**Who it is for**
- Public museums, cultural centres and training schools, which buy by tender. They want a white six-axis collaborative robot arm that writes with a brush beside visitors and does light handling between shows.
- 1,500 a year.

**What it must do**
- Carry 3 kg, centred at the tool face, 600 mm from the shoulder axis. Full load at full reach is occasional.
- Move every joint at 180°/s and repeat within ±0.1 mm.
- Turn base, forearm and tool 300° each way, with no outside cables.
- Fold the elbow forward 150° and still leave 100 mm for a hand between forearm and shoulder.
- Withstand a hand leaning on the tool end with 150 N.
- Lock all joints at a stop or power cut, whatever the software does.
- Show its state all round, and be guided by hand from a button at the tool.

**What it must fit**
- Metal-topped tables with four M8 bolts and two 6 mm dowels from below, on an 80 mm circle, round a 50 mm cable hole.
- Our control box: 48 V DC in separately switched feeds, and CAN, through an eight-pin M16 connector. Average draw 160 W.
- Tools to ISO 9409-1-50-4-M6, and two M8 tool sockets with 24 V.
- Bamboo brushes with 9 mm handles.

**Surroundings and upkeep**
- Indoors, with ink splashes: IP54.
- Shield the table from drips within 130 mm of the arm's axis. The shield comes off with the arm in place.
- 18 kg at most, complete.
- The buyer's technician can change any joint's drive with hand tools.

**Cost and making**
- Works cost below €7,000.
- We build precision machines. The budget allows one tool for each large shape. Assembly is at benches with hand presses, and nothing may need fitting by hand.

**Design reasoning**

**What the shoulder has to hold**

I number the joints J1 to J6 from the table. A hard steady case is the arm stretched out level. I set J2 to J3 and J3 to J5 at 290 mm along the arm with a 50 mm side step, so each is √(290² + 50²) = 294 mm. The tool face lies 103.5 mm further, which gives 692 mm in all. The payload then asks 3 × 9.81 × 0.692 = 20 N m of J2. I estimate 9.4 kg of arm beyond J2, centred 0.39 m out: another 36 N m. J2 must hold about 56 N m, and J3, worked the same way, about 24. With the wrist turned to reach further, J2 holds up to 58.

A planetary gearbox with 3 arcminutes of play would let the tool move 0.6 mm at this reach, against ±0.1 mm allowed. So every joint gets a hollow strain wave reducer. At 100:1, with the output on the circular spline, the motor turns 101 times for one turn of the joint: 180°/s is 3,030 rpm. A 50:1 unit would halve that speed, but J2's motor would have to hold 1.6 N m instead of 0.8.

J2 gets a size 20 reducer and a 0.9 N m motor. With seal drag and 70% efficiency that lasts at (0.9 − 0.02) × 101 × 0.7 = 62 N m. The reducer's life rating is only 52 N m, though its largest permitted mean is 64. The next size is 110 mm across, more than my whole 106 mm shoulder barrel, and would swell the column, the mass and the cost. Full load at full reach is occasional, so I keep size 20 and let the controller hold the mean at 52.

**Folding without trapping a hand**

The upper arm runs beside shoulder and elbow, so the forearm folds back in the column's own plane. With an elbow in line, 150° of fold would leave about 50 mm between forearm and shoulder. Setting J3 50 mm ahead of both the upper arm's line and the forearm's leaves about 145 mm.

The wrist is offset too. Three axes that meet in a point would need a fork or belts round the drives. Instead J5 lies across the forearm's end, and J6 stands 136 mm to the side. The price is torque on J4: with the tool square to a level forearm, the payload is √(136² + 103.5²) = 171 mm off its axis. That is 5 N m, and about 8.6 with the wrist's own weight, against a rating of 10.

**Six joints from three cartridges**

Cost decides this part. Each joint is a cartridge, built and tested on the bench: size 20 at J1 and J2, 17 at J3, 14 at J4 to J6. Joints of one size share reducer, motor, brake, board and turned parts. Size 17 at J4 is 80 mm across and would leave 2.5 mm of wall inside the forearm's 85 mm mouth, less than the 4 mm I want to cast.

In each cartridge a turned aluminium sleeve carries the bonded stator and the front bearing. The rotor sits on a hollow steel shaft. One absolute encoder reads the motor and one the output. The wave generator is pressed on 0.02 mm tight, with the shaft's tail standing on the anvil, so no bearing takes the press force. A spring-applied brake holds the shaft: 1.2 × 101 = 121 N m at J2, twice the steady load.

**Shells that can be cast and opened**

Cut from solid, the upper arm would start as a block of about 394 × 154 × 70 mm, or 11 kg, and nearly all of it would become chips. At 1,500 a year I cast the five large links in A356, in metal dies, each round one sand core, with 4 mm walls. Only the seats, pockets, webs, bosses and seams are milled, and the holes are drilled there or in jigs, so no link is fitted by hand.

The tool can lie 96 + 171 = 267 mm sideways from the middle of the upper arm. A hand and the payload together can therefore twist that arm with 180 × 0.267 = 48 N m. An open tray would be soft in torsion, so a cast roof closes it into a box under its cover.

Covers are moulded PC-ABS, 2.5 mm thick, on foam squeezed from 1.5 to 1 mm. A lip seal closes each turning seam.

**The elbow that no driver reaches through**

The elbow curves, so no straight driver reaches along J4 to its output screws. I bolt a hub to the J4 drive and a collar to the elbow, and draw them together with a two-part V-clamp under a blue trim ring. Two M3 screws at about 3 kN each, on 15° flanks with 8.5° of friction, press the faces with 2π × 3 / (2 tan 23.5°) = 22 kN. Friction then carries about 100 N m, against J4's peak of 36. These three kinds of piece are 7075, since their sections are thin.

**Wires, stop and tool**

160 W at 48 V is 3.3 A, so the wires can be thin. They run through cable tubes of 12 and 9 mm bore and are held on both sides of each joint. One full turn of a 5 mm bundle over 155 mm, the free length at J1, stretches the outer wires by only 0.8 mm.

Motor bridges, brakes and logic have separate feeds. A stop opens the first two on separate poles. The brake feed also enables the gate drivers, so a turning motor can't hold a brake open and no processor has a say.

Under the wrist cap a light board shines through a ring 74 mm across. Behind the tool flange a board serves the guiding button and both M8 sockets. The brush is gripped by a slit holder through a silicone liner, which takes up the scatter of bamboo handles.

At the foot, a turned base takes the table's bolts and dowels. The M16 connector sits in a 48 mm carrier that passes the table's cable hole. A painted steel plate in two equal halves goes round the column afterwards, on eight M4 screws. A moulded rubber ring, slipped onto the foot before the arm is bolted down, fills the gap round the column. Its tooth sits in J1's zero notch, and its top bears the mark in the notch's stead. A rubber edge 2 mm wide, glued to one half, fills the slit between the two.

**Putting it together**

The cartridges of J1 to J5 go into their links first; J6's follows once the wrist is bolted to J5. Base, shoulder, upper arm, elbow, forearm, wrist and tool end are joined in that order, and then the covers close. Each cartridge is held by M3 screws and clocked by a dowel, so keys and drivers take it out. Wires that pass a tube get their plug housing afterwards, so a technician also needs a contact extractor. The J4 board lies deep in the forearm and is plugged on the bench; reaching it means opening the V-clamp. A new drive needs calibrating. Pairs of 2 mm marks across the seams recover a lost turn count.

**Against the brief**

The monitor and the stronger brakes asked for below are not yet in the model that follows. Its release waits for both, for the word of the reducers' maker and for the costing.

*Load and movement.* Payload and reach are met: at the 600 mm asked, J2 holds at most 3 × 9.81 × 0.6 + 36 = 54 N m, against its motor's 62, with its mean kept at 52. At full reach, 692 mm and more, 58 leaves under a tenth on estimates, so the links must be weighed and the motor's heat tested. Speed and repeatability are to be tested; at 3,030 rpm the motors run above the 2,000 rpm at which the reducers' life is rated. Their life at the real mean speed must be worked out. Rotation is met: 360° each way at J1, J4 and J6, with all cables inside. The hand gap is met at 150° with about 145 mm, and nearly 120 when J4 turns the J5 barrel toward the shoulder. The wrist, turned the same way, comes within 10 mm, though. The forearm's own gap shrinks to 30 mm or less at the 175° end of travel, and to under 10 mm at 140° backward, so I have the controller keep the arm out of all these poses. There are no hard stops; travel limits rest on the controller too. As a hand could be crushed there, a safety-rated monitor, fed by both encoders of each joint, must stop the arm while 100 mm is still open, and before a joint overruns its travel and tears its wires. Both report through one board and one CAN line, so it must be proven that no single fault there blinds the monitor. Beside visitors J2 alone can move the tool at 0.692 × π = 2.2 m/s, and joints that turn together move it faster, so a safe speed and contact force must be worked out to ISO/TS 15066, measured, and kept by the monitor.

*The leaning hand* is missed at full reach. There 150 × 0.692 + 36 = 140 N m, over J2's peak of 107 and its brake's 121. J3 sees 150 × 0.398 + 12 = 72 N m, over its peak of 70 and its brake's 61. Out sideways, hand and wrist put 150 × 0.171 + 3.6 = 29 N m on J4, over its brake's 25. At 0.31 m, where the brush writes, the hand adds 47 N m at J2, which with the arm's own weight stays under its peak. With the payload as well, and the wrist turned to reach 0.729 m, J2's brake must hold over (150 × 0.729 + 58) / 101 = 1.66 N m, J3's over 0.9 and J4's over 0.34. I have the controller close them when a hand leans that hard, as the motors can't hold it for long; the stronger brakes' room beside the heat bridge and their current on the 1 A brake feed are still to be checked. The reducers' maker must confirm that J2's, J3's and J4's bear this at rest; otherwise they grow by a size, and the arm with them.

*Stop and power cut* are met by the circuit and the brakes for the arm's own weight and payload: 121, 61 and 25 N m at J2, J3 and J4, against about 58, 25 and 9. How far a moving arm runs on has yet to be calculated and measured. The guiding button is met. The state light shines all round the cap; how well it reads from every side is to be tested.

*Fit.* Table, control box connector, tool face, tool sockets and brush are met: four M8 and two 6 mm holes on 80 mm, eight pins, four M6 on 50 mm, two M8 sockets with 24 V, and an 8.6 mm liner. IP54 is to be tested. Average draw is missed as planned: 3.3 A for the motors is 158 W, and logic and brakes add 24 + 9, against 160 in all. The controller must hold the motors to 127 W, or 2.6 A, on average. The shield is met too: it reaches at least 156 mm from the axis and comes off with the arm in place, while the rubber ring stays on the foot. Bare steel would leave 2.5 mm open round the column and 2 mm between the halves, so the ring and the rubber edge close both. The table also needs eight tapped holes, which the buyer must be asked to allow.

*Mass* is met by estimate, at 15.5 kg. Changing a drive with hand tools is met by the layout, with calibration afterwards. Assembly without hand fitting is met. A shim behind each rear motor bearing would have to be picked for 0.03 mm of end play, so a wave spring, 1.5 mm high in the brake plate, takes up the play. At J2's peak the reducer pushes along the motor shaft with about 2 × 107 / 0.0508 × 0.07 × tan 20° = 107 N, and at J3's with 83; the spring there gives 130 N. Size 14 pushes with 52 N, against 70.

*Works cost* is not costed; pieces and assembly must be priced against the €7,000 before release. Shared cartridges, cast links and the smaller J2 reducer serve it. The volume of 1,500 a year suits the dies and moulds, with one for each large shape.

design.py (build123d, millimetres) builds the pieces and their assembly, and ends with product, the parts list, where each made piece names the folder of its shop programs. Its other words: bodies: what moves as one, the first standing still; joins: how the copies of a body hold; joints: a tree, each at 0 in the pose drawn; couples: gears, screws, belts and cables; order: each copy with the way it comes from, and how far; show: about six seconds of the product at work; stands: false if it is held, hung or bolted down; mounted: what a wall, door or bench holds; carries: the load of its use; yearly: how many are made in a year; spec: the ratings, loads, sizes and flows of such a product; drives: what moves each axis; tools: tool points with their payload; unit: two parts of one bought reducer or screw; harnesses: wires and cables with their ends, holds and runs, cut to length. Part 1 of 4:

FILE: design.py
import functools
import math
from collections import defaultdict, namedtuple
from types import SimpleNamespace

from build123d import *


# ---------------------------------------------------------------- axes
# Each link has its own frame: x forward, y along the pitch axes toward the wrist's side, z along the link.
SHOULDER_HEIGHT = 190  # table to J2
UPPER_ARM = 290  # J2 to J3, along the arm
ELBOW_OFFSET = 50  # J3 stands this far ahead of both the upper arm's line and J4
FOREARM = 290  # J3 to J5, along J4
WRIST_OFFSET = 136  # J4 to J6, along J5
FLANGE = 103.5  # J5 to the tool face
POSE = (-5, 9.5, 125, -13, 48, 45)  # J1 to J6, from the upright arm

TABLE = Pos(0, 0, 4)  # its top: the plate's screws go this far into it
SHOULDER = TABLE * Rot(0, 0, 180 + POSE[0])
ARM = SHOULDER * Pos(0, 0, SHOULDER_HEIGHT) * Rot(0, POSE[1], 0)
ELBOW = ARM * Pos(ELBOW_OFFSET, 0, UPPER_ARM) * Rot(0, POSE[2], 0)
FORE = ELBOW * Pos(-ELBOW_OFFSET, 0, FOREARM) * Rot(0, 0, POSE[3])
WRIST = FORE * Rot(0, POSE[4], 0) * Pos(0, WRIST_OFFSET, 0)
TOOL = WRIST * Pos(0, 0, FLANGE) * Rot(0, 0, POSE[5])

# ---------------------------------------------------------------- outer sizes
SEAM = 0.8  # gap between links that turn on each other
FOOT_Z, FOOT_R, WAIST_R, FLARE_HEIGHT = 3, 58, 48.5, 90  # the column
SHOULDER_R, SHOULDER_END, SHOULDER_ROUND = 53, 57, 32  # J2 barrel: radius, its closed end, that end's edge
PITCH_SEAM = -54  # y of the J2 and J3 seams
ARM_SPLIT, ARM_IN, ARM_OUT, ARM_HALF = -96, -70, -141, 45  # upper arm: cover seam, inner and outer face, half width
ARM_BEND_Z = 190  # the upper arm leaves its line here and curves forward to J3
ELBOW_R, ELBOW_END = 49, 56
RING_R, RING_Z, RING_WIDTH = 42.5, 84, 10  # blue ring, from J3 along J4
FORE_TOP = RING_Z + RING_WIDTH + SEAM - FOREARM  # the forearm's mouth, from J5
FORE_ROWS = [(FORE_TOP, RING_R, RING_R), (-100, 38.5, 37), (0, 34.5, 31)]  # z, half width in x and in y
FORE_BLEND = 26
CROSS_R, CROSS_END, CROSS_SEAM = 40, -68, 68  # J5 barrel
BARREL_R, BARREL_BELLY, BARREL_TOP, BARREL_END, BARREL_BLEND = 42, 44, -72, 70, 24  # J6 barrel
CAP_R = 37
HOOD_SEAM_Z = -14  # the wrist cover's seam crosses the J6 axis here, at 45 degrees
MARK_D, MARK_DEPTH = 2, 0.8  # zero marks: a pair faces each other across each seam when the arm stands upright
MARKS = {1: (330, (56, 7), (57, 2)), 2: (240, (53.5, 6), (53.1, 4)), 3: (90, (49.1, 6), (49.1, 4)), 4: (225, (42.2, 6), (42.5, 14)), 5: (90, (40, 6), (40, 4)), 6: (270, (42.3, 6), (41, 4))}
BARREL_BEVEL = (38, 9)  # the barrel narrows to this radius over this height, under the cap
LIGHT_HEIGHT, LIGHT_WALL, CAP_THICK, CAP_SCREW_R = 4, 1.7, 3, 31.5
BAND_THICK, BAND_END, BAND_SCREW_ANGLE = 2.5, 0.2, 14  # the blue ring is in halves; a screw holds each end
BAND_BEVEL, BAND_BEVEL_DRAFT = 0.2, 3  # a bevel that widens along each end's inner edge, so that the mould's halves shut at a slant
PLATE_THICK, PLATE_X, PLATE_Y, PLATE_CORNER, PLATE_HOLE_R = 2, 161, 156, 106, 60.5
TAB_X, TAB_Y, PLATE_SCREW_D = 208, 95, 4.5
PLATE_EDGE = 0.3  # chamfer on both faces, since the second half is the first turned over
PLATE_GAP = 2  # between the halves; a rubber edge on one of them fills it
PLATE_SCREWS = [(200, 43), (180, 87), (0, 148), (-153, 45)]  # for the table's screws
TOOL_R, TOOL_RING_END, TOOL_RIM_END = 41, 93, 97.5  # metal tool ring; its ends, from J5
# Tool face: ISO 9409-1-50-4-M6.
ISO_RIM, ISO_RECESS, ISO_CIRCLE, ISO_PIN = 63, 31.5, 50, 6
PIN_SHANK, PIN_HEAD, PIN_LAND, PIN_PLAY = 6, 6, 1, 0.01  # the holder's diamond pin: its lengths, its two lands, and the play of its g6 head
HOLDER_FLANGE, HOLDER_D, HOLDER_LENGTH = 10.5, 35, 64
HOLDER_CROSS_SLIT, HOLDER_SLIT, LONG_SLIT, CLAMP_X, CLAMP_Z, CLAMP_SEAT = 27, 1.5, 2, 12.5, 50, 7
HOLDER_BORE, LINER_FROM, LINER_TO, LINER_BORE = 16, 39, 69, 8.6  # the soft liner takes up the scatter of bamboo handles
BRUSH_D, BRUSH_FROM, BRUSH_FERRULE, BRUSH_TIP = 9, 20, 90, 153  # from the tool face

# ---------------------------------------------------------------- inner sizes
CAST_WALL, COVER_WALL = 4, 2.5
GASKET, REVEAL, GASKET_INSET = 1.5, 1, 0.3  # foam under the covers: as cut, as squeezed, and behind the skin
COLLAR_R, EAR_R = 2.4, 5.6  # a collar on each boss stops the cover; the gasket goes round it
CORD, CORD_GROOVE, SCREW_SEAL_R = 0.8, 0.65, 1.65  # O-rings, squeezed by 19%
BOSS_R, COVER_SEAT = 4.5, 3  # cover screw bosses
LEAD_IN = 0.4  # chamfer at each step of a bore
PRESS, SLIP = 0.003, 0.01  # on the radius: ground k5 journals; H7 seats
CAM_PRESS = 0.01  # on the radius: at its loosest the wave generator's seat holds 3 N m or more, twice the largest motor's peak, without play
CAM_FLAT_ROOM = 0.1  # at each of its flats: the round seat alone centres it, and the flats only back the press fit up
NOSE_FROM, NOSE_TO, NOSE_LEAD = -1.8, 2, (0.45, 1.2)  # the shaft's nose, from the output face, and its lead-in for the seal in the output flange
SHAFT_SEAL_WALL, NOSE_SEAL_WALL = 3.5, 3  # these two seals shut the grease in, outside and inside the hollow shaft
BRAKE_HUB, SPLINE_ROOT, SPLINE_TIP, SPLINE_PLAY = (1, 5.5), 1.2, 2.2, 0.02  # the hub's ends, from the brake plate; its teeth, from the shaft
RING_GAP, RING_STOP, RING_HUB = 0.6, 2, 6  # the output encoder's ring, from the tube bearing: its face, its only stop, the end of its hub
STEADY_WIDTH, CREEP_GROOVE = 4, 1.1  # the tube bearing's inner ring floats; an O-ring under it centres the tube and keeps the ring from creeping
BRIDGE_R, BRIDGE_FOOT_R, BRIDGE_ANGLE, BRIDGE_STEP, FILLER = (23.5, 34), 28.4, 52, 21, 0.5  # the heat bridge under the large boards' transistors
BRIDGE_NOTCH_X, BRIDGE_SLOT, BRIDGE_RELIEF, BRIDGE_SCREW_R, BRIDGE_SCREW_ANGLES, BRIDGE_SEAT = 27.5, 6, 2.5, 30.7, (15, -15), 25
SPRING, SPRING_WIDTH = 1.5, 2  # the wave spring behind the rear motor bearing, whose outer ring floats: its height as squeezed, and its width
DOWEL_PRESS, DOWEL_PLAY, DOWEL_LEAD = 0.03, 0.04, 0.6  # on the diameter
DOWEL_DEPTH = 4.5  # in the reducer: the pilot of the output flange then meets the link 1.5 before the dowel does
KEY_D, KEY_PROUD = 2.5, 3  # the dowel that clocks a drive in its seat
SQUEEZE, LIP = 0.15, 0.5  # rubber is drawn this far into its seat; a seam seal's lip into its face
FIT = 0.02  # play on the radius at pilots and bonded seats
SLEEVE_FLANGE, SLEEVE_WALL, SLEEVE_PILOT, SEAL_Z, SEAL_WIDTH = 6, 4, 2, 8.5, 4
OUTPUT_FLANGE, OUTPUT_PILOT, OUTPUT_BOSS_R, OUTPUT_BOSS = 5, 1.2, 16, 4
# No straight driver reaches along J4 through the curved elbow. So a hub is bolted to the drive and a collar to the elbow, and a V-clamp under the blue ring joins them.
HUB_WEB, HUB_DISC, HUB_ROOM_R, HUB_PILOT_R, HUB_PILOT = 4, 1.3, 25.2, 27, 3
NECK_R, VEE_R, VEE_ROOT, VEE_ANGLE, VEE_Z, COLLAR_END = 29.5, 32, 2.3, 15, 10.65, 21  # from the J4 output
VEE_WIDTH, VEE_GAP, VEE_SCREW_X, VEE_SCREW_SEAT, VEE_FLAT, HUB_DOWEL_ANGLE = 8.3, 2, 35.8, 7, 1.8, 202.5
BRAKE_LENGTH, SHAFT_TAIL, ENCODER_Z, MAGNET_THICK, PILLAR, BOARD = 13, 18, 23, 4, 30, 1.6  # from the brake plate's back
READER = (5, 6, 2.5)
STUD, TIE_POST, SHORT_POST, HOOD_POST = 6, 20, 10, 80  # standoffs
ANCHOR_THICK, ANCHOR_WIDTH, TIE_REACH = 1.2, 6, 6.5  # the eye on a tie post
TUBE_WALL, TUBE_STOP, TUBE_TAIL, TUBE_PITCH = 1.5, 1, 2, 0.5  # the cable tube stops on a lip of the output flange; its tail is threaded
WEB, BACK_FACE_R, BACK_STOCK = 7, 26.5, 1  # under the screws on a drive's output; the wrist's web is faced from behind
SEAT_RING = {1: 14, 2: 14, 3: 14, 4: 14, 5: 9, 6: 9.5}
J1_SEAT, PITCH_FACE, J5_FACE, J6_FACE = 63, -81, 55, 51  # where the drives lie in their links
J5_CLOCK = 22.5  # of the bolt circle in the wrist
BASE_R, BASE_BOLT_R, SOCKET_Z, SOCKET_SHANK, SOCKET_THREAD, SOCKET_PITCH = 47.5, 40, 10, 5, 18, 0.75
CARRIER_R, CARRIER_SEAT, CARRIER_FLOOR, CARRIER_TOP, CARRIER_SCREW_R, CARRIER_ANGLES = 24, 13, 17.2, 18.5, 20, (90, 210, 330)  # the base socket's carrier, from the table
SNOUT_R, SNOUT_BORE_R, SNOUT_END, GRIP_R, GRIP_LENGTH, GRIP_DEPTH = 5.8, 4.5, 25, 2.4, 8, 2.5  # its snout reaches into the J1 tube and holds the cable grip
SPIGOT_R, TOOL_ROOM_R, TOOL_FLOOR, TOOL_SPACER, TOOL_SCREW_R, TOOL_BOARD_SCREW_R = 34.5, 31, 9, 6, 36.3, 27.5
PORT_Z, PORT_SEAT = 30, 39.5  # tool sockets and button, from the J6 output and from the axis
PORT_ANGLES = {"io": 205, "bus": 245, "button": 305}
PILLAR_ANGLES, MOTOR_LEAD_ANGLE, BRAKE_LEAD_ANGLE = (60, 180, 300), 0, 90
TOOL_BOARD_ANGLES, TOOL_BOARD_BORE = (22.5, 157.5, 275), 6
EARTHED = 1  # this screw of each board is its earth and its tie post
CAP_ANGLES = (150, 270, 30)
CAP_POST_R, LIGHT_BOARD_R, LIGHT_DROP, LIGHT_SCREW_R = 3.1, 25, 3.5, 8  # the light board hangs under the cap
LID_PILOT, LID_CORD = 3, 1  # of the tool flange
SPINE_LENGTH, SPINE_WIDTH, SPINE_Y, SPINE_LEAN, SPINE_RAMP, SPINE_TAPER = 220, 54, -121, 7, 16, 5  # under its cover the upper arm is a closed box
ARM_CLIPS, CLIP_Y, CORE_HOLES, CORE_HOLE_R = (-68, 68), -125, (-38, 38), 10  # on the spine's roof
COVER_SLOT, COVER_FIXED_X = 1.2, 130  # the long cover is located by the pair of screws here; the others stand in slots, for shrinkage and heat
HOOD_LEAN, HOOD_HOLE_R = 2, 26.5  # the wrist cover: lean of its mould's pull, opening for the light board
PEG_R, PEG_ANGLES, PEG_D, PEG_PLAY, PEG_LENGTH, PEG_RIB, PEG_GAP = 36.6, (37.5, 142.5), 6, 0.05, 5, 1.2, 0.8  # its two pegs in the casting


def drive_size(**sizes):
    """One of the three joint drives. Its frame has z = 0 on the link's seat, and +z toward the output."""
    d = SimpleNamespace(**sizes)
    d.top = SLEEVE_FLANGE + d.ring  # under the heads of the mounting screws
    d.face = SLEEVE_FLANGE + d.length  # the reducer's output face
    d.stack_z = -1 - d.winding  # the stator's shoulder
    d.sleeve_end = d.stack_z - d.stack - d.winding - 3
    d.back = d.sleeve_end - d.bearing[2] - 1  # back of the brake plate
    d.sleeve_r, d.plate_screw_r = d.stator / 2 + SLEEVE_WALL, d.stator / 2 + SLEEVE_WALL / 2
    d.tail_r, d.pilot_r, d.recess_r = d.bearing[0] / 2 - 0.5, d.output / 2 - 1, d.flexspline / 2 + 0.8
    d.notch_r = d.board_r - 2.5  # where the leads pass the board
    d.cam = (d.face - 11, d.face - 5)  # the wave generator lies between these
    d.bolt_angles = [k * 360 / d.bolts for k in range(d.bolts)]
    d.tack_angles = [s * (90 + 180 / d.bolts) for s in (1, -1)]
    d.key_angle = 540 / d.bolts
    d.output_angles = [k * 360 / d.output_bolts for k in range(d.output_bolts)]
    return d


BIG_TAIL = dict(tail="large", bearing=(25, 37, 7), tube=15, shaft_bore=17, flats=22, cam_flats=22, nose=20, hub_teeth=30, circlip=(22.9, 1.2, 3, 4.4), pillar_r=27.5, magnet_r=(15.5, 22),
                board_r=34, dowel=3, dowel_angle=11.25, bolts=12, output_bolts=16, ring=20, lead_hole=5)
SIZE = {
    20: drive_size(outside=90, bolt_r=42, output=70, output_r=31, length=29, flexspline=51, stator=70, stack=13, winding=5, air_gap=51, rotor_bore=40, lead_r=31,
                   brake=56, brake_screw_r=25, **BIG_TAIL),
    17: drive_size(outside=80, bolt_r=37, output=60, output_r=27, length=26.5, flexspline=43, stator=60, stack=10, winding=4.5, air_gap=43, rotor_bore=33, lead_r=26.5,
                   brake=48, brake_screw_r=21, **BIG_TAIL),
    14: drive_size(outside=70, bolt_r=32, output=50, output_r=22, length=23.5, flexspline=35.4, stator=50, stack=8, winding=4, air_gap=35, rotor_bore=26, lead_r=22,
                   tail="small", bearing=(17, 26, 5), tube=12, shaft_bore=12.8, flats=15.2, cam_flats=15.4, nose=15, hub_teeth=20, circlip=(15.2, 1, 2.2, 3.7), brake=39, brake_screw_r=16.5,
                   pillar_r=22.5, magnet_r=(13.5, 19), board_r=28.5, dowel=2.5, dowel_angle=13, bolts=8, output_bolts=8, ring=15.5, lead_hole=4),
}
JOINT_SIZE = {1: 20, 2: 20, 3: 17, 4: 14, 5: 14, 6: 14}
RATIO = 101  # flexspline held, output at the circular spline
# N m of the reducer: for its life at 2000 rpm, at peak, and the largest mean that it may carry;
# the motor's lasting torque and current; the brake's torque
# At full reach with 3 kg J2 holds up to 58 N m: over the life figure, but under the largest mean and under the motor's (0.9 - 0.02 for the nose seal) x 101 x 0.7 = 62.
# The controller keeps the mean of a cycle at 52. The next reducer, 110 across, is larger than the shoulder.
Rating = namedtuple("Rating", "rated peak mean motor amps brake grams")
RATING = {20: Rating(52, 107, 64, 0.9, 7.4, 1.2, (890, 310, 165)), 17: Rating(31, 70, 51, 0.5, 5.5, 0.6, (630, 190, 120)),
          14: Rating(10, 36, 14, 0.25, 3.4, 0.25, (450, 115, 85))}
J4_FACE = RING_Z + RING_WIDTH + OUTPUT_FLANGE


def frame(origin, x, z):
    return Location(Plane(origin, x_dir=x, z_dir=z))


# Each drive's seat in the link that houses it, and its output face in the link that it drives.
HOUSED_IN = {1: "shoulder", 2: "shoulder", 3: "elbow", 4: "forearm", 5: "forearm", 6: "wrist"}
DRIVES = {1: "base", 2: "upper arm", 3: "upper arm", 4: "elbow", 5: "wrist", 6: "tool"}
SEAT = {1: frame((0, 0, J1_SEAT), (0, 1, 0), (0, 0, -1)),
        2: frame((0, PITCH_FACE + SIZE[20].face, SHOULDER_HEIGHT), (0, 0, 1), (0, -1, 0)),
        3: frame((0, PITCH_FACE + SIZE[17].face, 0), (0, 0, -1), (0, -1, 0)),
        4: frame((0, 0, J4_FACE + SIZE[14].face - FOREARM), (0, 1, 0), (0, 0, -1)),
        5: frame((0, J5_FACE - SIZE[14].face, 0), (0, 0, 1), (0, 1, 0)),
        6: frame((0, 0, J6_FACE - SIZE[14].face), (0, 1, 0), (0, 0, 1))}
DRIVEN = {1: SEAT[1] * Pos(0, 0, SIZE[20].face),
          2: frame((0, PITCH_FACE, 0), (0, 0, 1), (0, -1, 0)),
          3: frame((ELBOW_OFFSET, PITCH_FACE, UPPER_ARM), (0, 0, 1), (0, -1, 0)),
          4: frame((-ELBOW_OFFSET, 0, J4_FACE), (0, 1, 0), (0, 0, -1)),
          5: frame((0, J5_FACE - WRIST_OFFSET, 0), (0, 0, 1), (0, 1, 0)) * Rot(0, 0, J5_CLOCK),
          6: Pos(0, 0, J6_FACE - FLANGE)}
MOUTH = {1: J1_SEAT - FOOT_Z, 2: SEAT[2].position.Y - PITCH_SEAM, 3: SEAT[3].position.Y - PITCH_SEAM,
         4: SEAT[4].position.Z - FORE_TOP, 5: CROSS_SEAM - SEAT[5].position.Y, 6: BARREL_END - SEAT[6].position.Z}  # seat to seam
UPRIGHT = {1: 180, 2: 0, 3: 180, 4: 0, 5: -J5_CLOCK, 6: 90}  # the seat's turn against the output face in the upright arm
SEAM_SEAL_R, SEAM_SEAL = {1: 55, 2: 50, 3: 46, 4: 37, 5: 37, 6: 37}, (1.8, 4)  # outer radius; width and depth of its rebate

# Covers. Each has a frame on its seam with z outward. The seam is flat up to "flat" along x, then curls outward by a radius and an angle.
Cover = namedtuple("Cover", "at flat curl angle screws lugs")
ELBOW_LEAN = 126  # of the oval cover's long axis
COVERS = {
    "shoulder": Cover(frame((0, 27, SHOULDER_HEIGHT), (0, 0, -1), (0, 1, 0)), 42, 36, 62, [(x, s * y) for x, y in ((-35.5, 29.5), (0, 46.5), (37, 38.5)) for s in (1, -1)], []),
    "upper arm": Cover(frame((0, ARM_SPLIT, 0), (0, 0, 1), (0, -1, 0)), 400, 10, 10, [(32, 46), (32, -46), (130, 39), (130, -39), (243, -63), (241, 31), (325.5, -75.5), (317, -14)], []),
    "elbow": Cover(frame((0, 22, 0), (math.cos(math.radians(ELBOW_LEAN)), 0, math.sin(math.radians(ELBOW_LEAN))), (0, 1, 0)), 53, 22, 70, [(-16, 40), (-27, -33), (47, -50.5), (52, 27)], []),
    "forearm": Cover(frame((0, -16, 0), (0, 0, -1), (0, -1, 0)), 40, 60, 55, [(-33.8, 0), (13, 31.5), (13, -31.5)], [(72, 0, 12.5)]),
    "wrist": Cover(frame((0, 0, HOOD_SEAM_Z), (0, 1, 1), (0, 1, -1)), 110, 10, 10, [], []),
}
# The screws of these covers stand in flutes that open to the side, each at its angle in the cover's frame.
FLUTE_LENGTH, FLUTE_ANGLES = 8, {"shoulder": [140, -140, 90, -90, 75, -75], "upper arm": [85, -85, 90, -90, -130, 75, -35, 40], "forearm": [180, 70, -70]}
FEED_R, FEED_X = 1.2, {"shoulder": [-44], "elbow": [-40]}  # these domes are gated from inside, through a post
TONGUE_FROM, TONGUE_TIP, TONGUE_ROUND = 66, 82.9, (26, 31)  # the forearm cover's tongue ends on this ellipse, with a land of 0.5

# Sockets on the boards: radius and angle
SOCKETS = {"large": {"J1": (23, 130), "J2": (23, 235), "J3": (16, 0), "J4": (17, 90), "J6": (29, 76)},
           "small": {"J1": (21, 135), "J2": (21, 225), "J3": (13.5, 0), "J4": (13.5, 85), "J5": (22.5, 270), "J6": (25, 30)},
           "tool": {"J1": (18, 90), "J2": (20, PORT_ANGLES["io"]), "J3": (20, PORT_ANGLES["bus"]), "J4": (20, PORT_ANGLES["button"])},
           "light": {"J1": (13, 210)}}
BUS = {"large": ["+48V", "GND", "48V_LOGIC", "CANH", "48V_WRIST", "+48V", "GND", "48V_BRAKE", "CANL", "PE"], "small": ["+48V", "48V_LOGIC", "CANH", None, "GND", "48V_BRAKE", "CANL", "PE"],
       "base": ["+48V", "+48V", "GND", "GND", "48V_LOGIC", "48V_BRAKE", "CANH", "CANL", "PE"], "tool": ["48V_LOGIC", "GND", "CANH", "CANL", "PE"]}
TOOL_PORTS = {"io": ["+24V", "DI", "GND", "DO"], "bus": ["+24V", "RS485A", "GND", "RS485B", "PE"], "button": ["DRAG", "GND"]}


# ---------------------------------------------------------------- sculpted bodies
def blended(a, b, width):
    """Distance to two bodies that run into each other over a blend of that width."""
    near = max(width - abs(a - b), 0) / max(width, 1e-9)
    return min(a, b) - near ** 3 * width / 6


def ease(v, start, end):
    t = min(max((v - start) / (end - start), 0), 1)
    return t * t * (3 - 2 * t)


def barrel(radial, axial, edge):
    """Distance to a barrel's end with a rounded edge, from the distances to its side and its face."""
    a, b = radial + edge, axial + edge
    return math.hypot(max(a, 0), max(b, 0)) + min(max(a, b), 0) - edge


def section(form, centre, across, wall, count=48):
    """The outline of a form, less its wall, in the plane through centre that holds X and across."""
    def depth(p):
        here = form(*p)
        return -here / max(math.hypot(*(form(*(v + 0.01 * (i == k) for i, v in enumerate(p))) - here for k in range(3))) * 100, 0.5) if wall and here > -12 else -here

    points = []
    for k in range(count):
        c, s = math.cos(2 * math.pi * k / count), math.sin(2 * math.pi * k / count)
        way, inside, outside = (s, -c * across[0], -c * across[1]), 0, 2
        along = lambda r: [p + r * w for p, w in zip(centre, way)]
        while depth(along(outside)) > wall:
            inside, outside = outside, outside + 2
        for _ in range(14):
            r = (inside + outside) / 2
            inside, outside = (r, outside) if depth(along(r)) > wall else (inside, r)
        points.append(Vector(*along(r)))
    step, points = count // 4, points * 2
    way = lambda k: ((points[k + 1] - points[k - 1]) * 8 - points[k + 2] + points[k - 2]) / 12
    return Wire([Edge.make_spline(points[k:k + step + 1], [way(k), way(k + step)], parameters=list(range(step + 1)), scale=False) for k in range(1, count, step)])


def fan(pivot, radii, angles, xs=(0, 0), count=13, crowd=0, delay=0.15):
    """Section planes that fan out round the inside of a bend, at pivot (y, z): their centres and ways across. crowd packs the first ones closer."""
    out = []
    for k in range(count):
        t = k / (count - 1)
        t -= crowd * t * (1 - t) ** 2
        a, r = math.radians(angles[0] + (angles[1] - angles[0]) * t), radii[0] + (radii[1] - radii[0]) * ease(t, 0, 1)
        r *= 1 + 0.2 * math.sin(math.pi * t) ** 2
        out.append(((xs[0] + (xs[1] - xs[0]) * ease(t, delay, 0.85 + delay), pivot[0] + r * math.cos(a), pivot[1] + r * math.sin(a)), (math.cos(a), math.sin(a))))
    return out


def lofted(form, planes, wall):
    return Solid.make_loft([section(form, centre, across, wall) for centre, across in planes])


def shoulder_form(x, y, z):
    up = z - SHOULDER_HEIGHT
    flare = (FOOT_R - WAIST_R) * max(1 - (z - FOOT_Z) / FLARE_HEIGHT, 0) ** 3.2
    swell = (SHOULDER_R - WAIST_R - 1.5) * ease(up, -90, -10) * ease(y, PITCH_SEAM, -10)
    column = barrel(math.hypot(x, y) - WAIST_R - flare - swell, up - 35, 45)
    radial = math.hypot(x, up)
    head = barrel(radial - SHOULDER_R, y - SHOULDER_END + radial ** 2 / 600, SHOULDER_ROUND)
    return blended(column, head, (5 + 19 * ease(y, PITCH_SEAM, PITCH_SEAM + 22)) * ease(up, 10, -55))


@functools.cache
def shoulder_skin(wall=0):
    """The flared column, running into the J2 barrel."""
    neck = SHOULDER_HEIGHT - SHOULDER_R - 16
    column = [((0, 0, FOOT_Z + (neck - FOOT_Z) * k / 8), (1, 0)) for k in range(8)]
    return lofted(shoulder_form, column + fan((PITCH_SEAM, neck), (-PITCH_SEAM, SHOULDER_HEIGHT - neck), (0, 90), count=17), wall)


def arm_form(x, y, z):
    rise = UPPER_ARM - ARM_BEND_Z
    bend = (rise ** 2 + ELBOW_OFFSET ** 2) / (2 * ELBOW_OFFSET)
    low, high = math.hypot(x, z), math.hypot(x - ELBOW_OFFSET, z - UPPER_ARM)
    if z <= ARM_BEND_Z:
        off = low if z < 0 else abs(x)
    else:
        off = abs(math.hypot(bend - x, z - ARM_BEND_Z) - bend) if math.atan2(z - ARM_BEND_Z, bend - x) < math.asin(rise / bend) else high
    half = ARM_HALF + (SHOULDER_R + 1 - ARM_HALF) * ease(z, 140, -10) + (ELBOW_R + 1 - ARM_HALF) * ease(z + x, 180, 330)
    deep, full = (ARM_IN - ARM_SPLIT, 2.1) if y > ARM_SPLIT else (ARM_SPLIT - ARM_OUT, 2.4)
    beam = (((off / half) ** full + (abs(y - ARM_SPLIT) / deep) ** full) ** (1 / full) - 1) * 30
    inward = PITCH_SEAM - SEAM - y
    boss = (min(low - SHOULDER_R, high - ELBOW_R) - inward / 43 + max(ARM_SPLIT + 1 - y, 0) ** 2 / 25) * (0.5 + 0.5 * ease(y, ARM_SPLIT + 2, ARM_IN - 4))
    facing = ease(abs(math.degrees(math.atan2(UPPER_ARM - z, ELBOW_OFFSET - x)) - 40), 90, 35) if z > ARM_BEND_Z - 40 else ease(z, -5, 55)
    return blended(beam, boss, (24 + 0.7 * inward) * ease(y, ARM_SPLIT + 2, ARM_IN - 2) * facing)


@functools.cache
def arm_skin(wall=0):
    y, low, high = PITCH_SEAM - SEAM, SHOULDER_R + 30, UPPER_ARM - ELBOW_R - 30
    planes = fan((y, low), (low, 48), (270, 180), count=24, crowd=0.6)
    planes += [((0, y - 48, low + (high - low) * k / 8), (-1, 0)) for k in range(1, 8)]
    return lofted(arm_form, planes + fan((y, high), (UPPER_ARM - high, 48), (90, 180), (ELBOW_OFFSET, 0), 24, 0.6, 0)[::-1], wall)


def elbow_form(x, y, z):
    """A neck that curves from J4 round to J3, and the J3 barrel on its far side."""
    straight = RING_Z - 4
    bend = (straight ** 2 + ELBOW_OFFSET ** 2) / (2 * ELBOW_OFFSET)
    u, v = bend - ELBOW_OFFSET - x, straight - z
    t = math.atan2(v, u) / math.asin(straight / bend)
    off = abs(x + ELBOW_OFFSET) if t < 0 else math.hypot(x, z) if t > 1 else abs(math.hypot(u, v) - bend)
    grown = ease(t, -0.05, 0.85)
    half = RING_R + (ELBOW_R + 1 - RING_R) * grown
    deep, full = (RING_R + (ELBOW_END - RING_R) * grown, 2 + 0.9 * grown) if y > 0 else (RING_R + 2 * grown, 2)
    neck = (((off / half) ** full + (abs(y) / deep) ** full) ** (1 / full) - 1) * half
    boss = math.hypot(math.hypot(x, z), max(y + 4, 0) * 1.3) - ELBOW_R - (y - PITCH_SEAM) / 54
    return blended(neck, boss, (12 + 1.1 * (y - PITCH_SEAM)) * ease(y, 35, -25) * ease(z - x, 20, 95) * ease(z, RING_Z, RING_Z - 25))


@functools.cache
def elbow_skin(wall=0):
    return lofted(elbow_form, fan((PITCH_SEAM, RING_Z), (RING_Z, -PITCH_SEAM), (-90, 0), (0, -ELBOW_OFFSET), 30, 0.7), wall)


@functools.cache
def forearm_skin(wall=0):
    """A tapered tube that runs into the J5 barrel, which ends in a dome."""
    with BuildPart() as skin:
        with BuildSketch(Plane.YZ):
            with BuildLine():
                radius, end = CROSS_R - wall, CROSS_END + wall
                poles = [(y, radius) for y in (CROSS_SEAM + 30, 70, 35, 0)] + [(-28, radius - 0.5), (end + 18 - wall / 2, radius - 2), (end + 2, radius * 0.68), (end, radius * 0.22), (end, 0)]
                side = Edge.make_bspline(poles, [0, 0, 0, *range(7), 6, 6, 6], 3)
                add(side)
                Polyline(side @ 1, (CROSS_SEAM + 30, 0), side @ 0)
            make_face()
        revolve(axis=Axis.Y)
        for z, across, along in FORE_ROWS:
            with BuildSketch(Plane.XY.offset(z)):
                Ellipse(across - wall, along - wall)
        loft()
        fillet([e for e in skin.edges(Select.NEW) if e.bounding_box().min.Z > -CROSS_R - 1], FORE_BLEND + wall)
        split(bisect_by=Plane.XZ.offset(-CROSS_SEAM))
    return skin.part.solid()


@functools.cache
def wrist_skin(wall=0):
    """The J6 barrel, slightly bellied, with its branch to J5."""
    with BuildPart() as skin:
        with BuildSketch(Plane.YZ):
            with BuildLine():
                side = ThreePointArc((BARREL_R - wall, BARREL_END), (BARREL_BELLY - wall, 0), (BARREL_R - wall, BARREL_TOP))
                Polyline(side @ 1, (0, BARREL_TOP), (0, BARREL_END), side @ 0)
            make_face()
        revolve(axis=Axis.Z)
        with BuildSketch(Plane.XZ.rotated((0, -90, 0))):
            Circle(CROSS_R - wall)
        extrude(amount=90)
        fillet(skin.edges().filter_by(GeomType.BSPLINE), BARREL_BLEND + wall)
        split(bisect_by=Plane.XZ.offset(WRIST_OFFSET - CROSS_SEAM - SEAM), keep=Keep.BOTTOM)
    return skin.part.solid()


# ---------------------------------------------------------------- features that many pieces share
UP = (Align.CENTER, Align.CENTER, Align.MIN)
DOWN = (Align.CENTER, Align.CENTER, Align.MAX)
FLIP = Rot(180, 0, 0)
PITCH = {2: 0.4, 2.5: 0.45, 3: 0.5, 4: 0.7, 5: 0.8, 6: 1, 8: 1.25}
# A hole enters along -z of "at". kind: "plain", "ream" or "tap"; head: diameter and depth of a counterbore; sink: diameter of a countersink.
Bore = namedtuple("Bore", "at d depth kind through head sink pitch", defaults=("plain", True, None, 0, 0))


def circle(radius, angles, z=0):
    return [Rot(0, 0, a) * Pos(radius, 0, z) for a in angles]


def radial(radius, angles, z):
    """Places on a cylinder, with z pointing outward."""
    return [at * Rot(0, 90, 0) for at in circle(radius, angles, z)]


def chamfered(profile):
    """A profile's corners; a third number at a corner is its chamfer."""
    points = []
    for before, p, after in zip(profile[-1:] + profile[:-1], profile, profile[1:] + profile[:1]):
        toward = lambda q: tuple(p[k] + (q[k] - p[k]) * p[2] / math.dist(p[:2], q[:2]) for k in (0, 1))
        points += [toward(before), toward(after)] if len(p) == 3 else [p]
    return points


def turned(profile):
    """A profile of (radius, z), revolved about z."""
    with BuildPart() as piece:
        with BuildSketch(Plane.XZ):
            with BuildLine():
                Polyline(*chamfered(profile), close=True)
            make_face()
        revolve(axis=Axis.Z)
    return piece.part


def ring(inner, outer, z0, z1):
    return turned([(inner, z0), (outer, z0), (outer, z1), (inner, z1)])


def bored(holes):
    """What drills, reamers and taps take away for these holes."""
    cutters = []
    for h in holes:
        r, pitch = h.d / 2, h.pitch or PITCH.get(h.d)
        mouth = [(h.head[0] / 2, 0.2), (h.head[0] / 2, -h.head[1]), (r, -h.head[1])] if h.head else [(h.sink / 2 + 0.2, 0.2), (r, r - h.sink / 2)] if h.sink else [(r, 0.2)]
        less, deeper = (pitch / 2, 2 * pitch) if h.kind == "tap" else (0.1, 0.5)
        run_out = [] if h.through or h.kind == "plain" else [(r - less, -h.depth), (r - less, -h.depth - deeper)]
        side = mouth + [(r, -h.depth)] + run_out
        cutters.append(h.at * turned([(0, 0.2), *side, (0, side[-1][1])]))
    return cutters


def dowel_hole(at, d, depth, through=True):
    return Bore(at, d + DOWEL_PLAY, depth, "ream", through, sink=d + DOWEL_LEAD)


def output_holes(size, face, thick):
    """The reducer's bolt circle and dowel, entered from the face that lies toward it."""
    d = SIZE[size]
    return [Bore(at * FLIP, 3.4, thick) for at in circle(d.output_r, d.output_angles, face)] + [dowel_hole(at * FLIP, d.dowel, thick) for at in circle(d.output_r, [d.dowel_angle], face)]


def zero_mark(at):
    return Bore(at * Pos(0, 0, 0.3), MARK_D, MARK_DEPTH + 0.3, through=False)


def housing_mark(joint):
    angle, (radius, distance), _ = MARKS[joint]
    return zero_mark(SEAT[joint] * radial(radius, [angle], MOUTH[joint] - distance)[0])


def driven_mark(joint):
    angle, _, (radius, distance) = MARKS[joint]
    face = Pos() if DRIVES[joint] == "tool" else DRIVEN[joint]  # the tool ring is drawn from the output face
    return zero_mark(face * radial(radius, [angle + UPRIGHT[joint]], MOUTH[joint] + distance - SIZE[JOINT_SIZE[joint]].face)[0])


def link_marks(link):
    return [housing_mark(j) for j in MARKS if HOUSED_IN[j] == link] + [driven_mark(j) for j in MARKS if DRIVES[j] == link]


def machined(profile, holes):
    with BuildPart() as piece:
        add(turned(profile))
        add(bored(holes), mode=Mode.SUBTRACT)
    return piece.part


# ---------------------------------------------------------------- covers
SKINS = {"shoulder": shoulder_skin, "upper arm": arm_skin, "elbow": elbow_skin, "forearm": forearm_skin, "wrist": wrist_skin}


def seam_line(name, lift):
    """The seam as seen from the side, offset toward the cover."""
    c = COVERS[name]
    with BuildLine() as seam:
        flat = Line((-120, lift), (c.flat, lift))
        curl = JernArc(flat @ 1, (1, 0), c.curl - lift, c.angle)
        Line(curl @ 1, curl @ 1 + (curl % 1) * 80)
    return seam.wire()


def beyond(name, lift=0):
    """All that lies on the cover's side of its seam."""
    seam = seam_line(name, lift)
    with BuildPart() as side:
        with BuildSketch(Plane(COVERS[name].at * Rot(90, 0, 0))):
            with BuildLine():
                add(seam)
                Polyline(seam @ 1, ((seam @ 1).X, 130), (-120, 130), seam @ 0)
            make_face()
        extrude(amount=170, both=True)
    return side.part


def cover_screws(name):
    """Where each screw's boss meets the casting."""
    c = COVERS[name]
    return [c.at * Pos(*p) for p in c.screws + c.lugs]


def slot_length(name, screw):
    return COVER_SLOT if name == "upper arm" and screw[0] != COVER_FIXED_X else 0


def slotted(profile, length):
    """A profile of (radius, z), revolved and drawn out along x."""
    if not length:
        return turned(profile)
    with BuildPart() as slot:
        with BuildSketch(Plane.YZ):
            Polygon(*profile[1:-1], *((-r, z) for r, z in profile[-2:0:-1]), align=None)
        extrude(amount=length / 2, both=True)
        for end in circle(length / 2, (0, 180)):
            with BuildSketch(Plane(end * Rot(0, 0, -90) * Rot(90, 0, 0))):
                Polygon(*profile, align=None)
            revolve(axis=Axis(end.position, (0, 0, 1)), revolution_arc=180)
    return slot.part


def well(name, k, profile):
    """This profile round a cover's screw: revolved, or drawn out along its flute."""
    at, angles = cover_screws(name)[k], FLUTE_ANGLES.get(name, [])
    return at * circle(FLUTE_LENGTH / 2, angles)[k] * slotted(profile, FLUTE_LENGTH) if k < len(angles) else at * turned(profile)


def cover_pockets(name, below=1):
    c, pockets = COVERS[name], []
    for k, p in enumerate(c.screws + c.lugs):
        slot = slot_length(name, p)
        hole = c.at * Pos(*p) * slotted([(0, -below), (1.4, -below), (1.52, COVER_SEAT + 1), (0, COVER_SEAT + 1)], slot)
        pockets.append(hole + well(name, k, [(0, COVER_SEAT), (2.6 + slot / 2, COVER_SEAT), (3.5 + slot / 2, 60), (0, 60)]))
    return pockets


def feed_posts(name, height):
    return [COVERS[name].at * Pos(x, 0) * turned([(0, 0), (FEED_R, 0), (FEED_R + height / 40, height), (0, height)]) for x in FEED_X.get(name, [])]


def cover_room(name):
    with BuildPart() as room:
        add(SKINS[name](COVER_WALL))
        add(beyond(name, -2), mode=Mode.INTERSECT)
        for k in range(len(cover_screws(name))):
            foot = -3 if k < len(COVERS[name].screws) else 0
            add(well(name, k, [(0, foot), (BOSS_R, foot), (BOSS_R + 1.1, foot + 60), (0, foot + 60)]), mode=Mode.SUBTRACT)
        for post in feed_posts(name, 30):
            add(post, mode=Mode.SUBTRACT)
    return room.part


def cover_collars(name):
    """They pass through the gasket and bear on the casting."""
    c = COVERS[name]
    return [c.at * Pos(*p) * slotted([(0, 0), (COLLAR_R - 0.03, 0), (COLLAR_R, REVEAL + 0.3), (0, REVEAL + 0.3)], slot_length(name, p)) & beyond(name) for p in c.screws]


def seal_recesses(places):
    """For an O-ring round each screw that stands inside a gasket."""
    return [at * turned([(0, -0.5), (SCREW_SEAL_R + 0.6, -0.5), (SCREW_SEAL_R + 0.55, CORD_GROOVE), (0, CORD_GROOVE)]) for at in places]


def cover_lugs(name):
    return [COVERS[name].at * Pos(*p) for p in COVERS[name].lugs]


def cover_skin(name):
    with BuildPart() as skin:
        add(SKINS[name]())
        if name == "forearm":
            with BuildSketch(Plane(COVERS[name].at)):
                with Locations((TONGUE_FROM, 0)):
                    Rectangle(CROSS_R, 2 * CROSS_R, align=(Align.MIN, Align.CENTER))
                with Locations((TONGUE_TIP - TONGUE_ROUND[0], 0)):
                    Ellipse(*TONGUE_ROUND, rotation=180, mode=Mode.SUBTRACT)
            extrude(amount=CROSS_R, mode=Mode.SUBTRACT)
    return skin.part


def cover(name):
    with BuildPart() as shell:
        add(cover_skin(name))
        add(beyond(name, REVEAL), mode=Mode.INTERSECT)
        add(cover_room(name), mode=Mode.SUBTRACT)
        add(cover_collars(name) + feed_posts(name, REVEAL + 0.3))
        for cut in cover_pockets(name) + seal_recesses(cover_lugs(name)):
            add(cut, mode=Mode.SUBTRACT)
    return shell.part


def gasket_faces(name):
    """Where the gasket meets the cover: the width of the casting's wall, with an ear round each screw."""
    c = COVERS[name]
    round_screws = lambda r: [c.at * Pos(*p) * slotted([(0, -5), (r, -5), (r, 8), (0, 8)], slot_length(name, p)) for p in c.screws]
    faces = []
    flat, *curl = seam_line(name, REVEAL).edges()
    lengths = math.ceil(c.flat / 60)
    for edge in [flat.trim(k / lengths, (k + 1) / lengths) for k in range(lengths)] + curl:
        sheet = c.at * Rot(90, 0, 0) * Pos(0, 0, -170) * Face.extrude(edge, (0, 0, 340))
        if inside := sheet & SKINS[name](GASKET_INSET):
            opening = Sketch() + (sheet & SKINS[name](CAST_WALL) or [])
            faces += (Sketch() + inside - (opening - round_screws(EAR_R) if opening else []) - round_screws(COLLAR_R + 0.1)).faces()
    return faces


def make_gasket(name):
    with BuildPart() as gasket:
        for face in gasket_faces(name):
            thicken(face, GASKET, normal_override=-Plane(COVERS[name].at).z_dir, clean=False)
    return gasket.part


def make_shoulder_cover():
    return cover("shoulder")


def make_upper_arm_cover():
    return cover("upper arm")


def make_elbow_cover():
    return cover("elbow")


def make_forearm_cover():
    return cover("forearm")


# ---------------------------------------------------------------- castings
def seat_steps(joint):
    """The stepped bore that takes a drive, as (radius, z of its floor) from the seam inward."""
    d = SIZE[JOINT_SIZE[joint]]
    skirt = [(BASE_R + 1.5, MOUTH[1] - 18)] if joint == 1 else []
    return [(SEAM_SEAL_R[joint], MOUTH[joint] - SEAM_SEAL[1]), *skirt, (d.outside / 2 + FIT, 0), (d.sleeve_r + 0.4, -SEAT_RING[joint] - 1)]


def pocket_steps(joint):
    """The upper arm's pocket round a reducer, from the output face."""
    return [(SIZE[JOINT_SIZE[joint]].outside / 2 + 2.5, OUTPUT_FLANGE), (OUTPUT_BOSS_R, OUTPUT_FLANGE + WEB + 1)]


# From the output face: the elbow's bore for its collar, and the wrist's for the pilot of J5.
COLLAR_WEB, ELBOW_MOUTH = 9, OUTPUT_FLANGE + RING_WIDTH
COLLAR_STEPS = [(NECK_R + FIT, COLLAR_END), (OUTPUT_BOSS_R + 2, COLLAR_END + COLLAR_WEB + 1)]
PILOT_STEPS = [(OUTPUT_BOSS_R, OUTPUT_FLANGE + WEB + 3 * BACK_STOCK)]


def stepped(mouth, steps):
    """A stepped bore that runs down from z = mouth, with a lead-in at each step."""
    points, z = [(0, mouth + 1), (steps[0][0] + LEAD_IN, mouth + 1)], mouth
    for r, floor in steps:
        points += [(r + LEAD_IN, z), (r, z - LEAD_IN), (r, floor)]
        z = floor
    return turned(points + [(0, z)])


def seat_bore(joint):
    return SEAT[joint] * stepped(MOUTH[joint], seat_steps(joint))


def driven_bore(joint, mouth, steps):
    return DRIVEN[joint] * FLIP * stepped(-mouth, [(r, -z) for r, z in steps])


def seat_angles(joint):
    """The wrist's seat gives up two screws to the way for those of J5."""
    return [a for a in SIZE[JOINT_SIZE[joint]].bolt_angles if joint != 6 or a % 180]


def seat_holes(joint):
    d, through = SIZE[JOINT_SIZE[joint]], joint > 4
    return ([Bore(SEAT[joint] * at, 3, SEAT_RING[joint] if through else 10, "tap", through) for at in circle(d.bolt_r, seat_angles(joint))]
            + [dowel_hole(SEAT[joint] * at, KEY_D, KEY_PROUD + 1, False) for at in circle(d.bolt_r, [d.key_angle])])


def web_holes(joint):
    return [h._replace(at=DRIVEN[joint] * h.at) for h in output_holes(JOINT_SIZE[joint], OUTPUT_FLANGE, WEB)]


def collar_seat_holes():
    d, seat = SIZE[14], DRIVEN[4] * Pos(0, 0, COLLAR_END)
    return [Bore(seat * at * FLIP, 3, COLLAR_WEB, "tap") for at in circle(d.output_r, d.output_angles)] + [dowel_hole(seat * at * FLIP, 3, 4, False) for at in circle(d.output_r, [HUB_DOWEL_ANGLE])]


BAND_BORE_R = RING_R - BAND_THICK
BAND = Pos(-ELBOW_OFFSET, 0, RING_Z) * Rot(0, 0, 90)
BAND_HALVES = [BAND, BAND * Rot(0, 0, 180)]


def band_screws(radius):
    return radial(radius, (BAND_SCREW_ANGLE, 180 - BAND_SCREW_ANGLE), RING_WIDTH / 2)


def cover_holes(name):
    c = COVERS[name]
    return [Bore(c.at * Pos(*p, 0.5), 2.5, 6.5, "tap", False) for p in c.screws] + [Bore(c.at * Pos(*p), 2.5, 7, "tap") for p in c.lugs]


def hood_post_holes():
    return [Bore(at, 2.5, SEAT_RING[6], "tap") for at in circle(CAP_SCREW_R, CAP_ANGLES, SEAT[6].position.Z)]


HOOD_PULL = Rot(HOOD_LEAN, 0, 0)
PEGS = [Pos(at.position) * HOOD_PULL for at in circle(PEG_R, PEG_ANGLES, SEAT[6].position.Z - SEAT_RING[6])]


def peg_holes():
    return [Bore(at * FLIP, PEG_D, PEG_LENGTH + 0.8, "ream", False) for at in PEGS]


def wall_bosses(name):
    return [COVERS[name].at * Pos(*p) * turned([(0, 4), (BOSS_R, 4), (BOSS_R, -11, 1.5), (0, -11)]) for p in COVERS[name].screws]


def shoulder_room():
    """The cored hollow, less the seats of both drives and the cover's bosses."""
    with BuildPart() as room:
        add(shoulder_skin(CAST_WALL))
        add(SEAT[1] * ring(0, 70, -SEAT_RING[1], MOUTH[1] + 1), mode=Mode.SUBTRACT)
        add(SEAT[2] * ring(0, SHOULDER_R - 2, -SEAT_RING[2], MOUTH[2] + 1), mode=Mode.SUBTRACT)
        add(wall_bosses("shoulder"), mode=Mode.SUBTRACT)
    return room.part


def make_shoulder_housing():
    with BuildPart() as housing:
        add(shoulder_skin())
        for cut in (beyond("shoulder"), shoulder_room(), seat_bore(1), seat_bore(2)):
            add(cut, mode=Mode.SUBTRACT)
        add(bored(seat_holes(1) + seat_holes(2) + cover_holes("shoulder") + link_marks("shoulder")), mode=Mode.SUBTRACT)
    return housing.part


SPINE = frame((6, 0, 148), (math.sin(math.radians(SPINE_LEAN)), 0, math.cos(math.radians(SPINE_LEAN))), (0, -1, 0))
DECK_Y = PITCH_FACE - OUTPUT_FLANGE - WEB  # level with both webs
P_CLIP_NYLON_D = 5  # diameter of the cable or bundle that it holds
P_CLIP_NYLON_W = 10  # width of the band
P_CLIP_NYLON_T = 1.2  # thickness of the band
P_CLIP_NYLON_BEND = 1  # inner radius of the upper leg's bend
P_CLIP_NYLON_HOLE = 4.4  # screw hole
P_CLIP_NYLON_HX = 10.5  # from the cable's axis to the screw
P_CLIP_NYLON_END = 15.5  # from the cable's axis to the legs' end
CLIPS = [SPINE * Pos(x, -4, -CLIP_Y) for x in ARM_CLIPS]
EARTH_BOSS = SPINE * Pos(-12, -4, -CLIP_Y)


def clip_holes():
    return [Bore(at, 4, SPINE_Y - CLIP_Y + CAST_WALL, "tap") for at in [*CLIPS, EARTH_BOSS]]


def spine(wall=0):
    """A hipped roof that rises from the deck into the cover."""
    with BuildPart() as roof:
        for y in (DECK_Y + wall + 1, SPINE_Y + wall):
            rise = (DECK_Y - y) / (DECK_Y - SPINE_Y)
            with BuildSketch(Plane(SPINE * Pos(0, 0, -y))):
                RectangleRounded(SPINE_LENGTH - 2 * (SPINE_RAMP * rise + 1.2 * wall), SPINE_WIDTH - 2 * (SPINE_TAPER * rise + wall), 12 - wall)
        loft()
        fillet(roof.faces().sort_by(Axis.Y)[0].edges(), 7 - wall)
    return roof.part


def above_deck(depth=0):
    return SPINE * Pos(0, 0, -DECK_Y - depth) * ring(0, 300, 0, 100)

def arm_tray(stock=0):
    """All that lies over the deck and the rim, less the spine and the bosses."""
    with BuildPart() as tray:
        add(arm_skin(CAST_WALL))
        add(above_deck(), mode=Mode.INTERSECT)
        with Locations(*[at * Pos(0, 0, 3) for at in cover_screws("upper arm")]):
            Cone(BOSS_R + 0.4, BOSS_R, 8, align=DOWN, mode=Mode.SUBTRACT)
        add(beyond("upper arm", stock))
        add(spine(), mode=Mode.SUBTRACT)
        with Locations(*[at * Pos(0, 0, stock) for at in [*CLIPS, EARTH_BOSS]]):
            Cone(5.5, 4.3, 8, align=DOWN, mode=Mode.SUBTRACT)
    return tray.part


def arm_room(reach=1):
    """The cored hollow between both webs. Its core is held through two holes in the roof."""
    with BuildPart() as room:
        add(arm_skin(CAST_WALL))
        add(above_deck(CAST_WALL), mode=Mode.SUBTRACT)
        for joint, radius in ((2, SHOULDER_R), (3, ELBOW_R)):
            add(DRIVEN[joint] * ring(0, radius - 1, -28, 20), mode=Mode.SUBTRACT)
        add(wall_bosses("upper arm"), mode=Mode.SUBTRACT)
        add(spine(CAST_WALL) - [DRIVEN[joint] * ring(0, radius - 2, 0, OUTPUT_FLANGE + WEB) for joint, radius in ((2, SHOULDER_R), (3, ELBOW_R))])
        with Locations(*[SPINE * Pos(x, 0, -SPINE_Y - CAST_WALL - 1) for x in CORE_HOLES]):
            Cone(CORE_HOLE_R, CORE_HOLE_R - (CAST_WALL + 1 + reach) / 30, CAST_WALL + 1 + reach, align=UP)
    return room.part


ARM_MOUTH = PITCH_FACE - PITCH_SEAM + SEAM


def make_upper_arm():
    with BuildPart() as arm:
        add(arm_skin())
        for cut in (arm_tray(), arm_room(), driven_bore(2, ARM_MOUTH, pocket_steps(2)), driven_bore(3, ARM_MOUTH, pocket_steps(3))):
            add(cut, mode=Mode.SUBTRACT)
        add(bored(web_holes(2) + web_holes(3) + cover_holes("upper arm") + clip_holes() + link_marks("upper arm")), mode=Mode.SUBTRACT)
    return arm.part


def elbow_room():
    with BuildPart() as room:
        add(elbow_skin(CAST_WALL))
        add(SEAT[3] * ring(0, ELBOW_R - 1, -SEAT_RING[3], MOUTH[3] + 1), mode=Mode.SUBTRACT)
        add(DRIVEN[4] * ring(0, 50, 0, COLLAR_END + COLLAR_WEB), mode=Mode.SUBTRACT)
        add(wall_bosses("elbow"), mode=Mode.SUBTRACT)
    return room.part


def make_elbow_housing():
    with BuildPart() as housing:
        add(elbow_skin())
        for cut in (beyond("elbow"), elbow_room(), seat_bore(3), driven_bore(4, ELBOW_MOUTH, COLLAR_STEPS)):
            add(cut, mode=Mode.SUBTRACT)
        add(bored(seat_holes(3) + collar_seat_holes() + cover_holes("elbow") + link_marks("elbow")), mode=Mode.SUBTRACT)
    return housing.part


def forearm_lug():
    """Reaches under the cover's tongue for its screw."""
    with BuildPart() as lug:
        with BuildSketch(Plane(cover_screws("forearm")[-1] * Rot(90, 0, 0))):
            Polygon((-4.5, -7), (15, -7), (25, 4), (15, 4), (12, 0), (-4.5, 0), align=None)
        extrude(amount=BOSS_R, both=True)
    return lug.part


def forearm_room():
    with BuildPart() as room:
        add(forearm_skin(CAST_WALL))
        add(SEAT[4] * ring(0, 50, -SEAT_RING[4], MOUTH[4] + 1), mode=Mode.SUBTRACT)
        add([SEAT[5] * ring(0, 52, -SEAT_RING[5], 4), SEAT[5] * ring(0, 50, MOUTH[5] - 9, MOUTH[5] + 1)], mode=Mode.SUBTRACT)
        add(wall_bosses("forearm"), mode=Mode.SUBTRACT)
    return room.part


def make_forearm():
    with BuildPart() as arm:
        add(forearm_skin())
        for cut in (beyond("forearm"), forearm_room(), seat_bore(4), seat_bore(5)):
            add(cut, mode=Mode.SUBTRACT)
        add(forearm_lug())
        add(bored(seat_holes(4) + seat_holes(5) + cover_holes("forearm") + link_marks("forearm")), mode=Mode.SUBTRACT)
    return arm.part


BARREL_HEAD = Pos(0, 0, BARREL_TOP) * FLIP
HOOD_POST_FOOT, POST_FACE_R = SEAT[6].position.Z - SEAT_RING[6] + BACK_STOCK, CAP_SCREW_R + 3.5


def wrist_outside():
    with BuildPart() as body:
        add(wrist_skin())
        add(DRIVEN[5] * ring(0, SPIGOT_R, OUTPUT_FLANGE, CROSS_SEAM + SEAM - J5_FACE + 1))
    return body.part


def screw_ways():
    """Cored through the J6 seat, for the two lowest screws of J5 and their driver."""
    x, z = (SIZE[14].output_r * f(math.radians(J5_CLOCK)) for f in (math.sin, math.cos))
    with BuildPart() as ways:
        with BuildSketch(Plane.XZ):
            with Locations((x, z - 8), (-x, z - 8)):
                SlotCenterToCenter(16, 7.4, rotation=90)
        extrude(amount=56)
        with BuildSketch(Plane.XZ):
            with Locations((0, z - 8)):
                RectangleRounded(2 * x + 8, 23.6, 4)
        extrude(amount=-39.6)
    return ways.part


def wrist_room():
    with BuildPart() as room:
        add(wrist_skin(CAST_WALL))
        add(SEAT[6] * turned([(0, -SEAT_RING[6]), (41, -SEAT_RING[6]), (42, 5), (0, 5)]), mode=Mode.SUBTRACT)
        back = OUTPUT_FLANGE + WEB + BACK_STOCK
        add([SEAT[6] * ring(0, 50, MOUTH[6] - 8, MOUTH[6] + 1), DRIVEN[5] * turned([(0, 0), (45, 0), (45, back + 5), (BACK_FACE_R + 5, back + 5), (BACK_FACE_R + 1.5, back), (0, back)])], mode=Mode.SUBTRACT)
        add(screw_ways())
    return room.part


def make_wrist_housing():
    with BuildPart() as housing:
        add(wrist_outside())
        for cut in (beyond("wrist"), wrist_room(), seat_bore(6), driven_bore(5, OUTPUT_FLANGE, PILOT_STEPS),
                    DRIVEN[5] * Pos(0, 0, OUTPUT_FLANGE + WEB) * ring(0, BACK_FACE_R, 0, 2 * BACK_STOCK), Pos(0, 0, HOOD_POST_FOOT) * ring(0, POST_FACE_R, -2 * BACK_STOCK, 0)):
            add(cut, mode=Mode.SUBTRACT)
        add(bored(seat_holes(6) + web_holes(5) + hood_post_holes() + peg_holes() + link_marks("wrist")), mode=Mode.SUBTRACT)
    return housing.part


def hood_outside():
    with BuildPart() as body:
        add(wrist_skin())
        slope = (BARREL_R + 0.5 - BARREL_BEVEL[0]) / BARREL_BEVEL[1]
        add(turned([(BARREL_BEVEL[0] - slope, BARREL_TOP - 1), (50, BARREL_TOP - 1), (50, BARREL_TOP + 11), (BARREL_BEVEL[0] + 11 * slope, BARREL_TOP + 11)]), mode=Mode.SUBTRACT)
    return body.part


def hood_rib(peg):
    """A T-shaped rib that runs down the cover's wall and ends in a peg."""
    top, r, inward = BARREL_TOP + 1.5 - peg.position.Z, PEG_D / 2 - PEG_PLAY, Align.MAX if peg.position.X > 0 else Align.MIN
    with BuildPart() as rib:
        for z in (top, PEG_LENGTH):
            draft = -z / 110
            with BuildSketch(Plane(peg * Pos(0, 0, z))):
                with Locations((0, -r - 0.5 - draft)):
                    Rectangle(PEG_RIB + 2 * draft, 16, align=(Align.CENTER, Align.MIN))
                Rectangle(r + 0.5 + draft, PEG_RIB + 2 * draft, align=(inward, Align.CENTER))
        loft(ruled=True)
        add(peg * turned([(r, -PEG_GAP), (15, -PEG_GAP), (15, PEG_LENGTH + 1), (r - 1, PEG_LENGTH + 1), (r - 0.045, PEG_LENGTH - 1)]), mode=Mode.SUBTRACT)
        add(turned([(0, BARREL_TOP), (BARREL_BEVEL[0] - 1, BARREL_TOP), (BARREL_R - 0.3, BARREL_TOP + 10), (BARREL_R + 0.6, 20), (0, 20)]), mode=Mode.INTERSECT)
    return rib.part


def hood_room():
    """The wrist cover's inside, with the openings in its top."""
    corner, under, boss = BARREL_BEVEL[0] - 1.5, BARREL_TOP + COVER_WALL, HOOD_POST_FOOT - HOOD_POST
    with BuildPart() as room:
        add(wrist_skin(COVER_WALL))
        with BuildSketch(Plane.XZ) as top:
            Polygon((0, BARREL_TOP - 1), (HOOD_HOLE_R, BARREL_TOP - 1), (HOOD_HOLE_R + 0.3, under), (corner, under), (60, under + 47), (60, 50), (0, 50), align=None)
            fillet(top.vertices().sort_by_distance((corner, under, 0))[0], COVER_WALL / 2)
        revolve(axis=Axis.Z, mode=Mode.INTERSECT)
        add(beyond("wrist", -2), mode=Mode.INTERSECT)
        add([at * turned([(1.4, BARREL_TOP), (3.6, BARREL_TOP), (3.2, boss), (1.65, boss)]) for at in circle(CAP_SCREW_R, CAP_ANGLES)], mode=Mode.SUBTRACT)
        add([at * turned([(0, BARREL_TOP), (1.4, BARREL_TOP), (1.65, boss), (0, boss)]) for at in circle(CAP_SCREW_R, CAP_ANGLES)])
    return room.part


def make_wrist_cover():
    """The cap's three screws draw it onto standoffs in the casting. At the seam two pegs take the side push of the slanted gasket and of a hand, 110 N in all."""
    with BuildPart() as hood:
        add(hood_outside())
        add(beyond("wrist", REVEAL), mode=Mode.INTERSECT)
        add(hood_room(), mode=Mode.SUBTRACT)
        add([hood_rib(peg) for peg in PEGS])
    return hood.part


# ---------------------------------------------------------------- base and table plate
BASE_TOP = J1_SEAT - SIZE[20].face - OUTPUT_FLANGE
BASE = [(CARRIER_R + 0.5, 0, 0.5), (FOOT_R - 1, 0, 0.3), (FOOT_R - 1, FOOT_Z - SEAM, 0.3), (BASE_R, FOOT_Z - SEAM), (BASE_R, 19, 1), (37, 19), (37, BASE_TOP, 0.5),
        (OUTPUT_BOSS_R, BASE_TOP, 0.5), (OUTPUT_BOSS_R, CARRIER_SEAT, 1.4 * LID_CORD), (CARRIER_R + 0.5, CARRIER_SEAT)]
BASE_MARK = tuple((driven_mark(1).at * Pos(0, 0, MARK_D / 2 - driven_mark(1).depth)).position)[:2]  # on this thin rim it is a notch
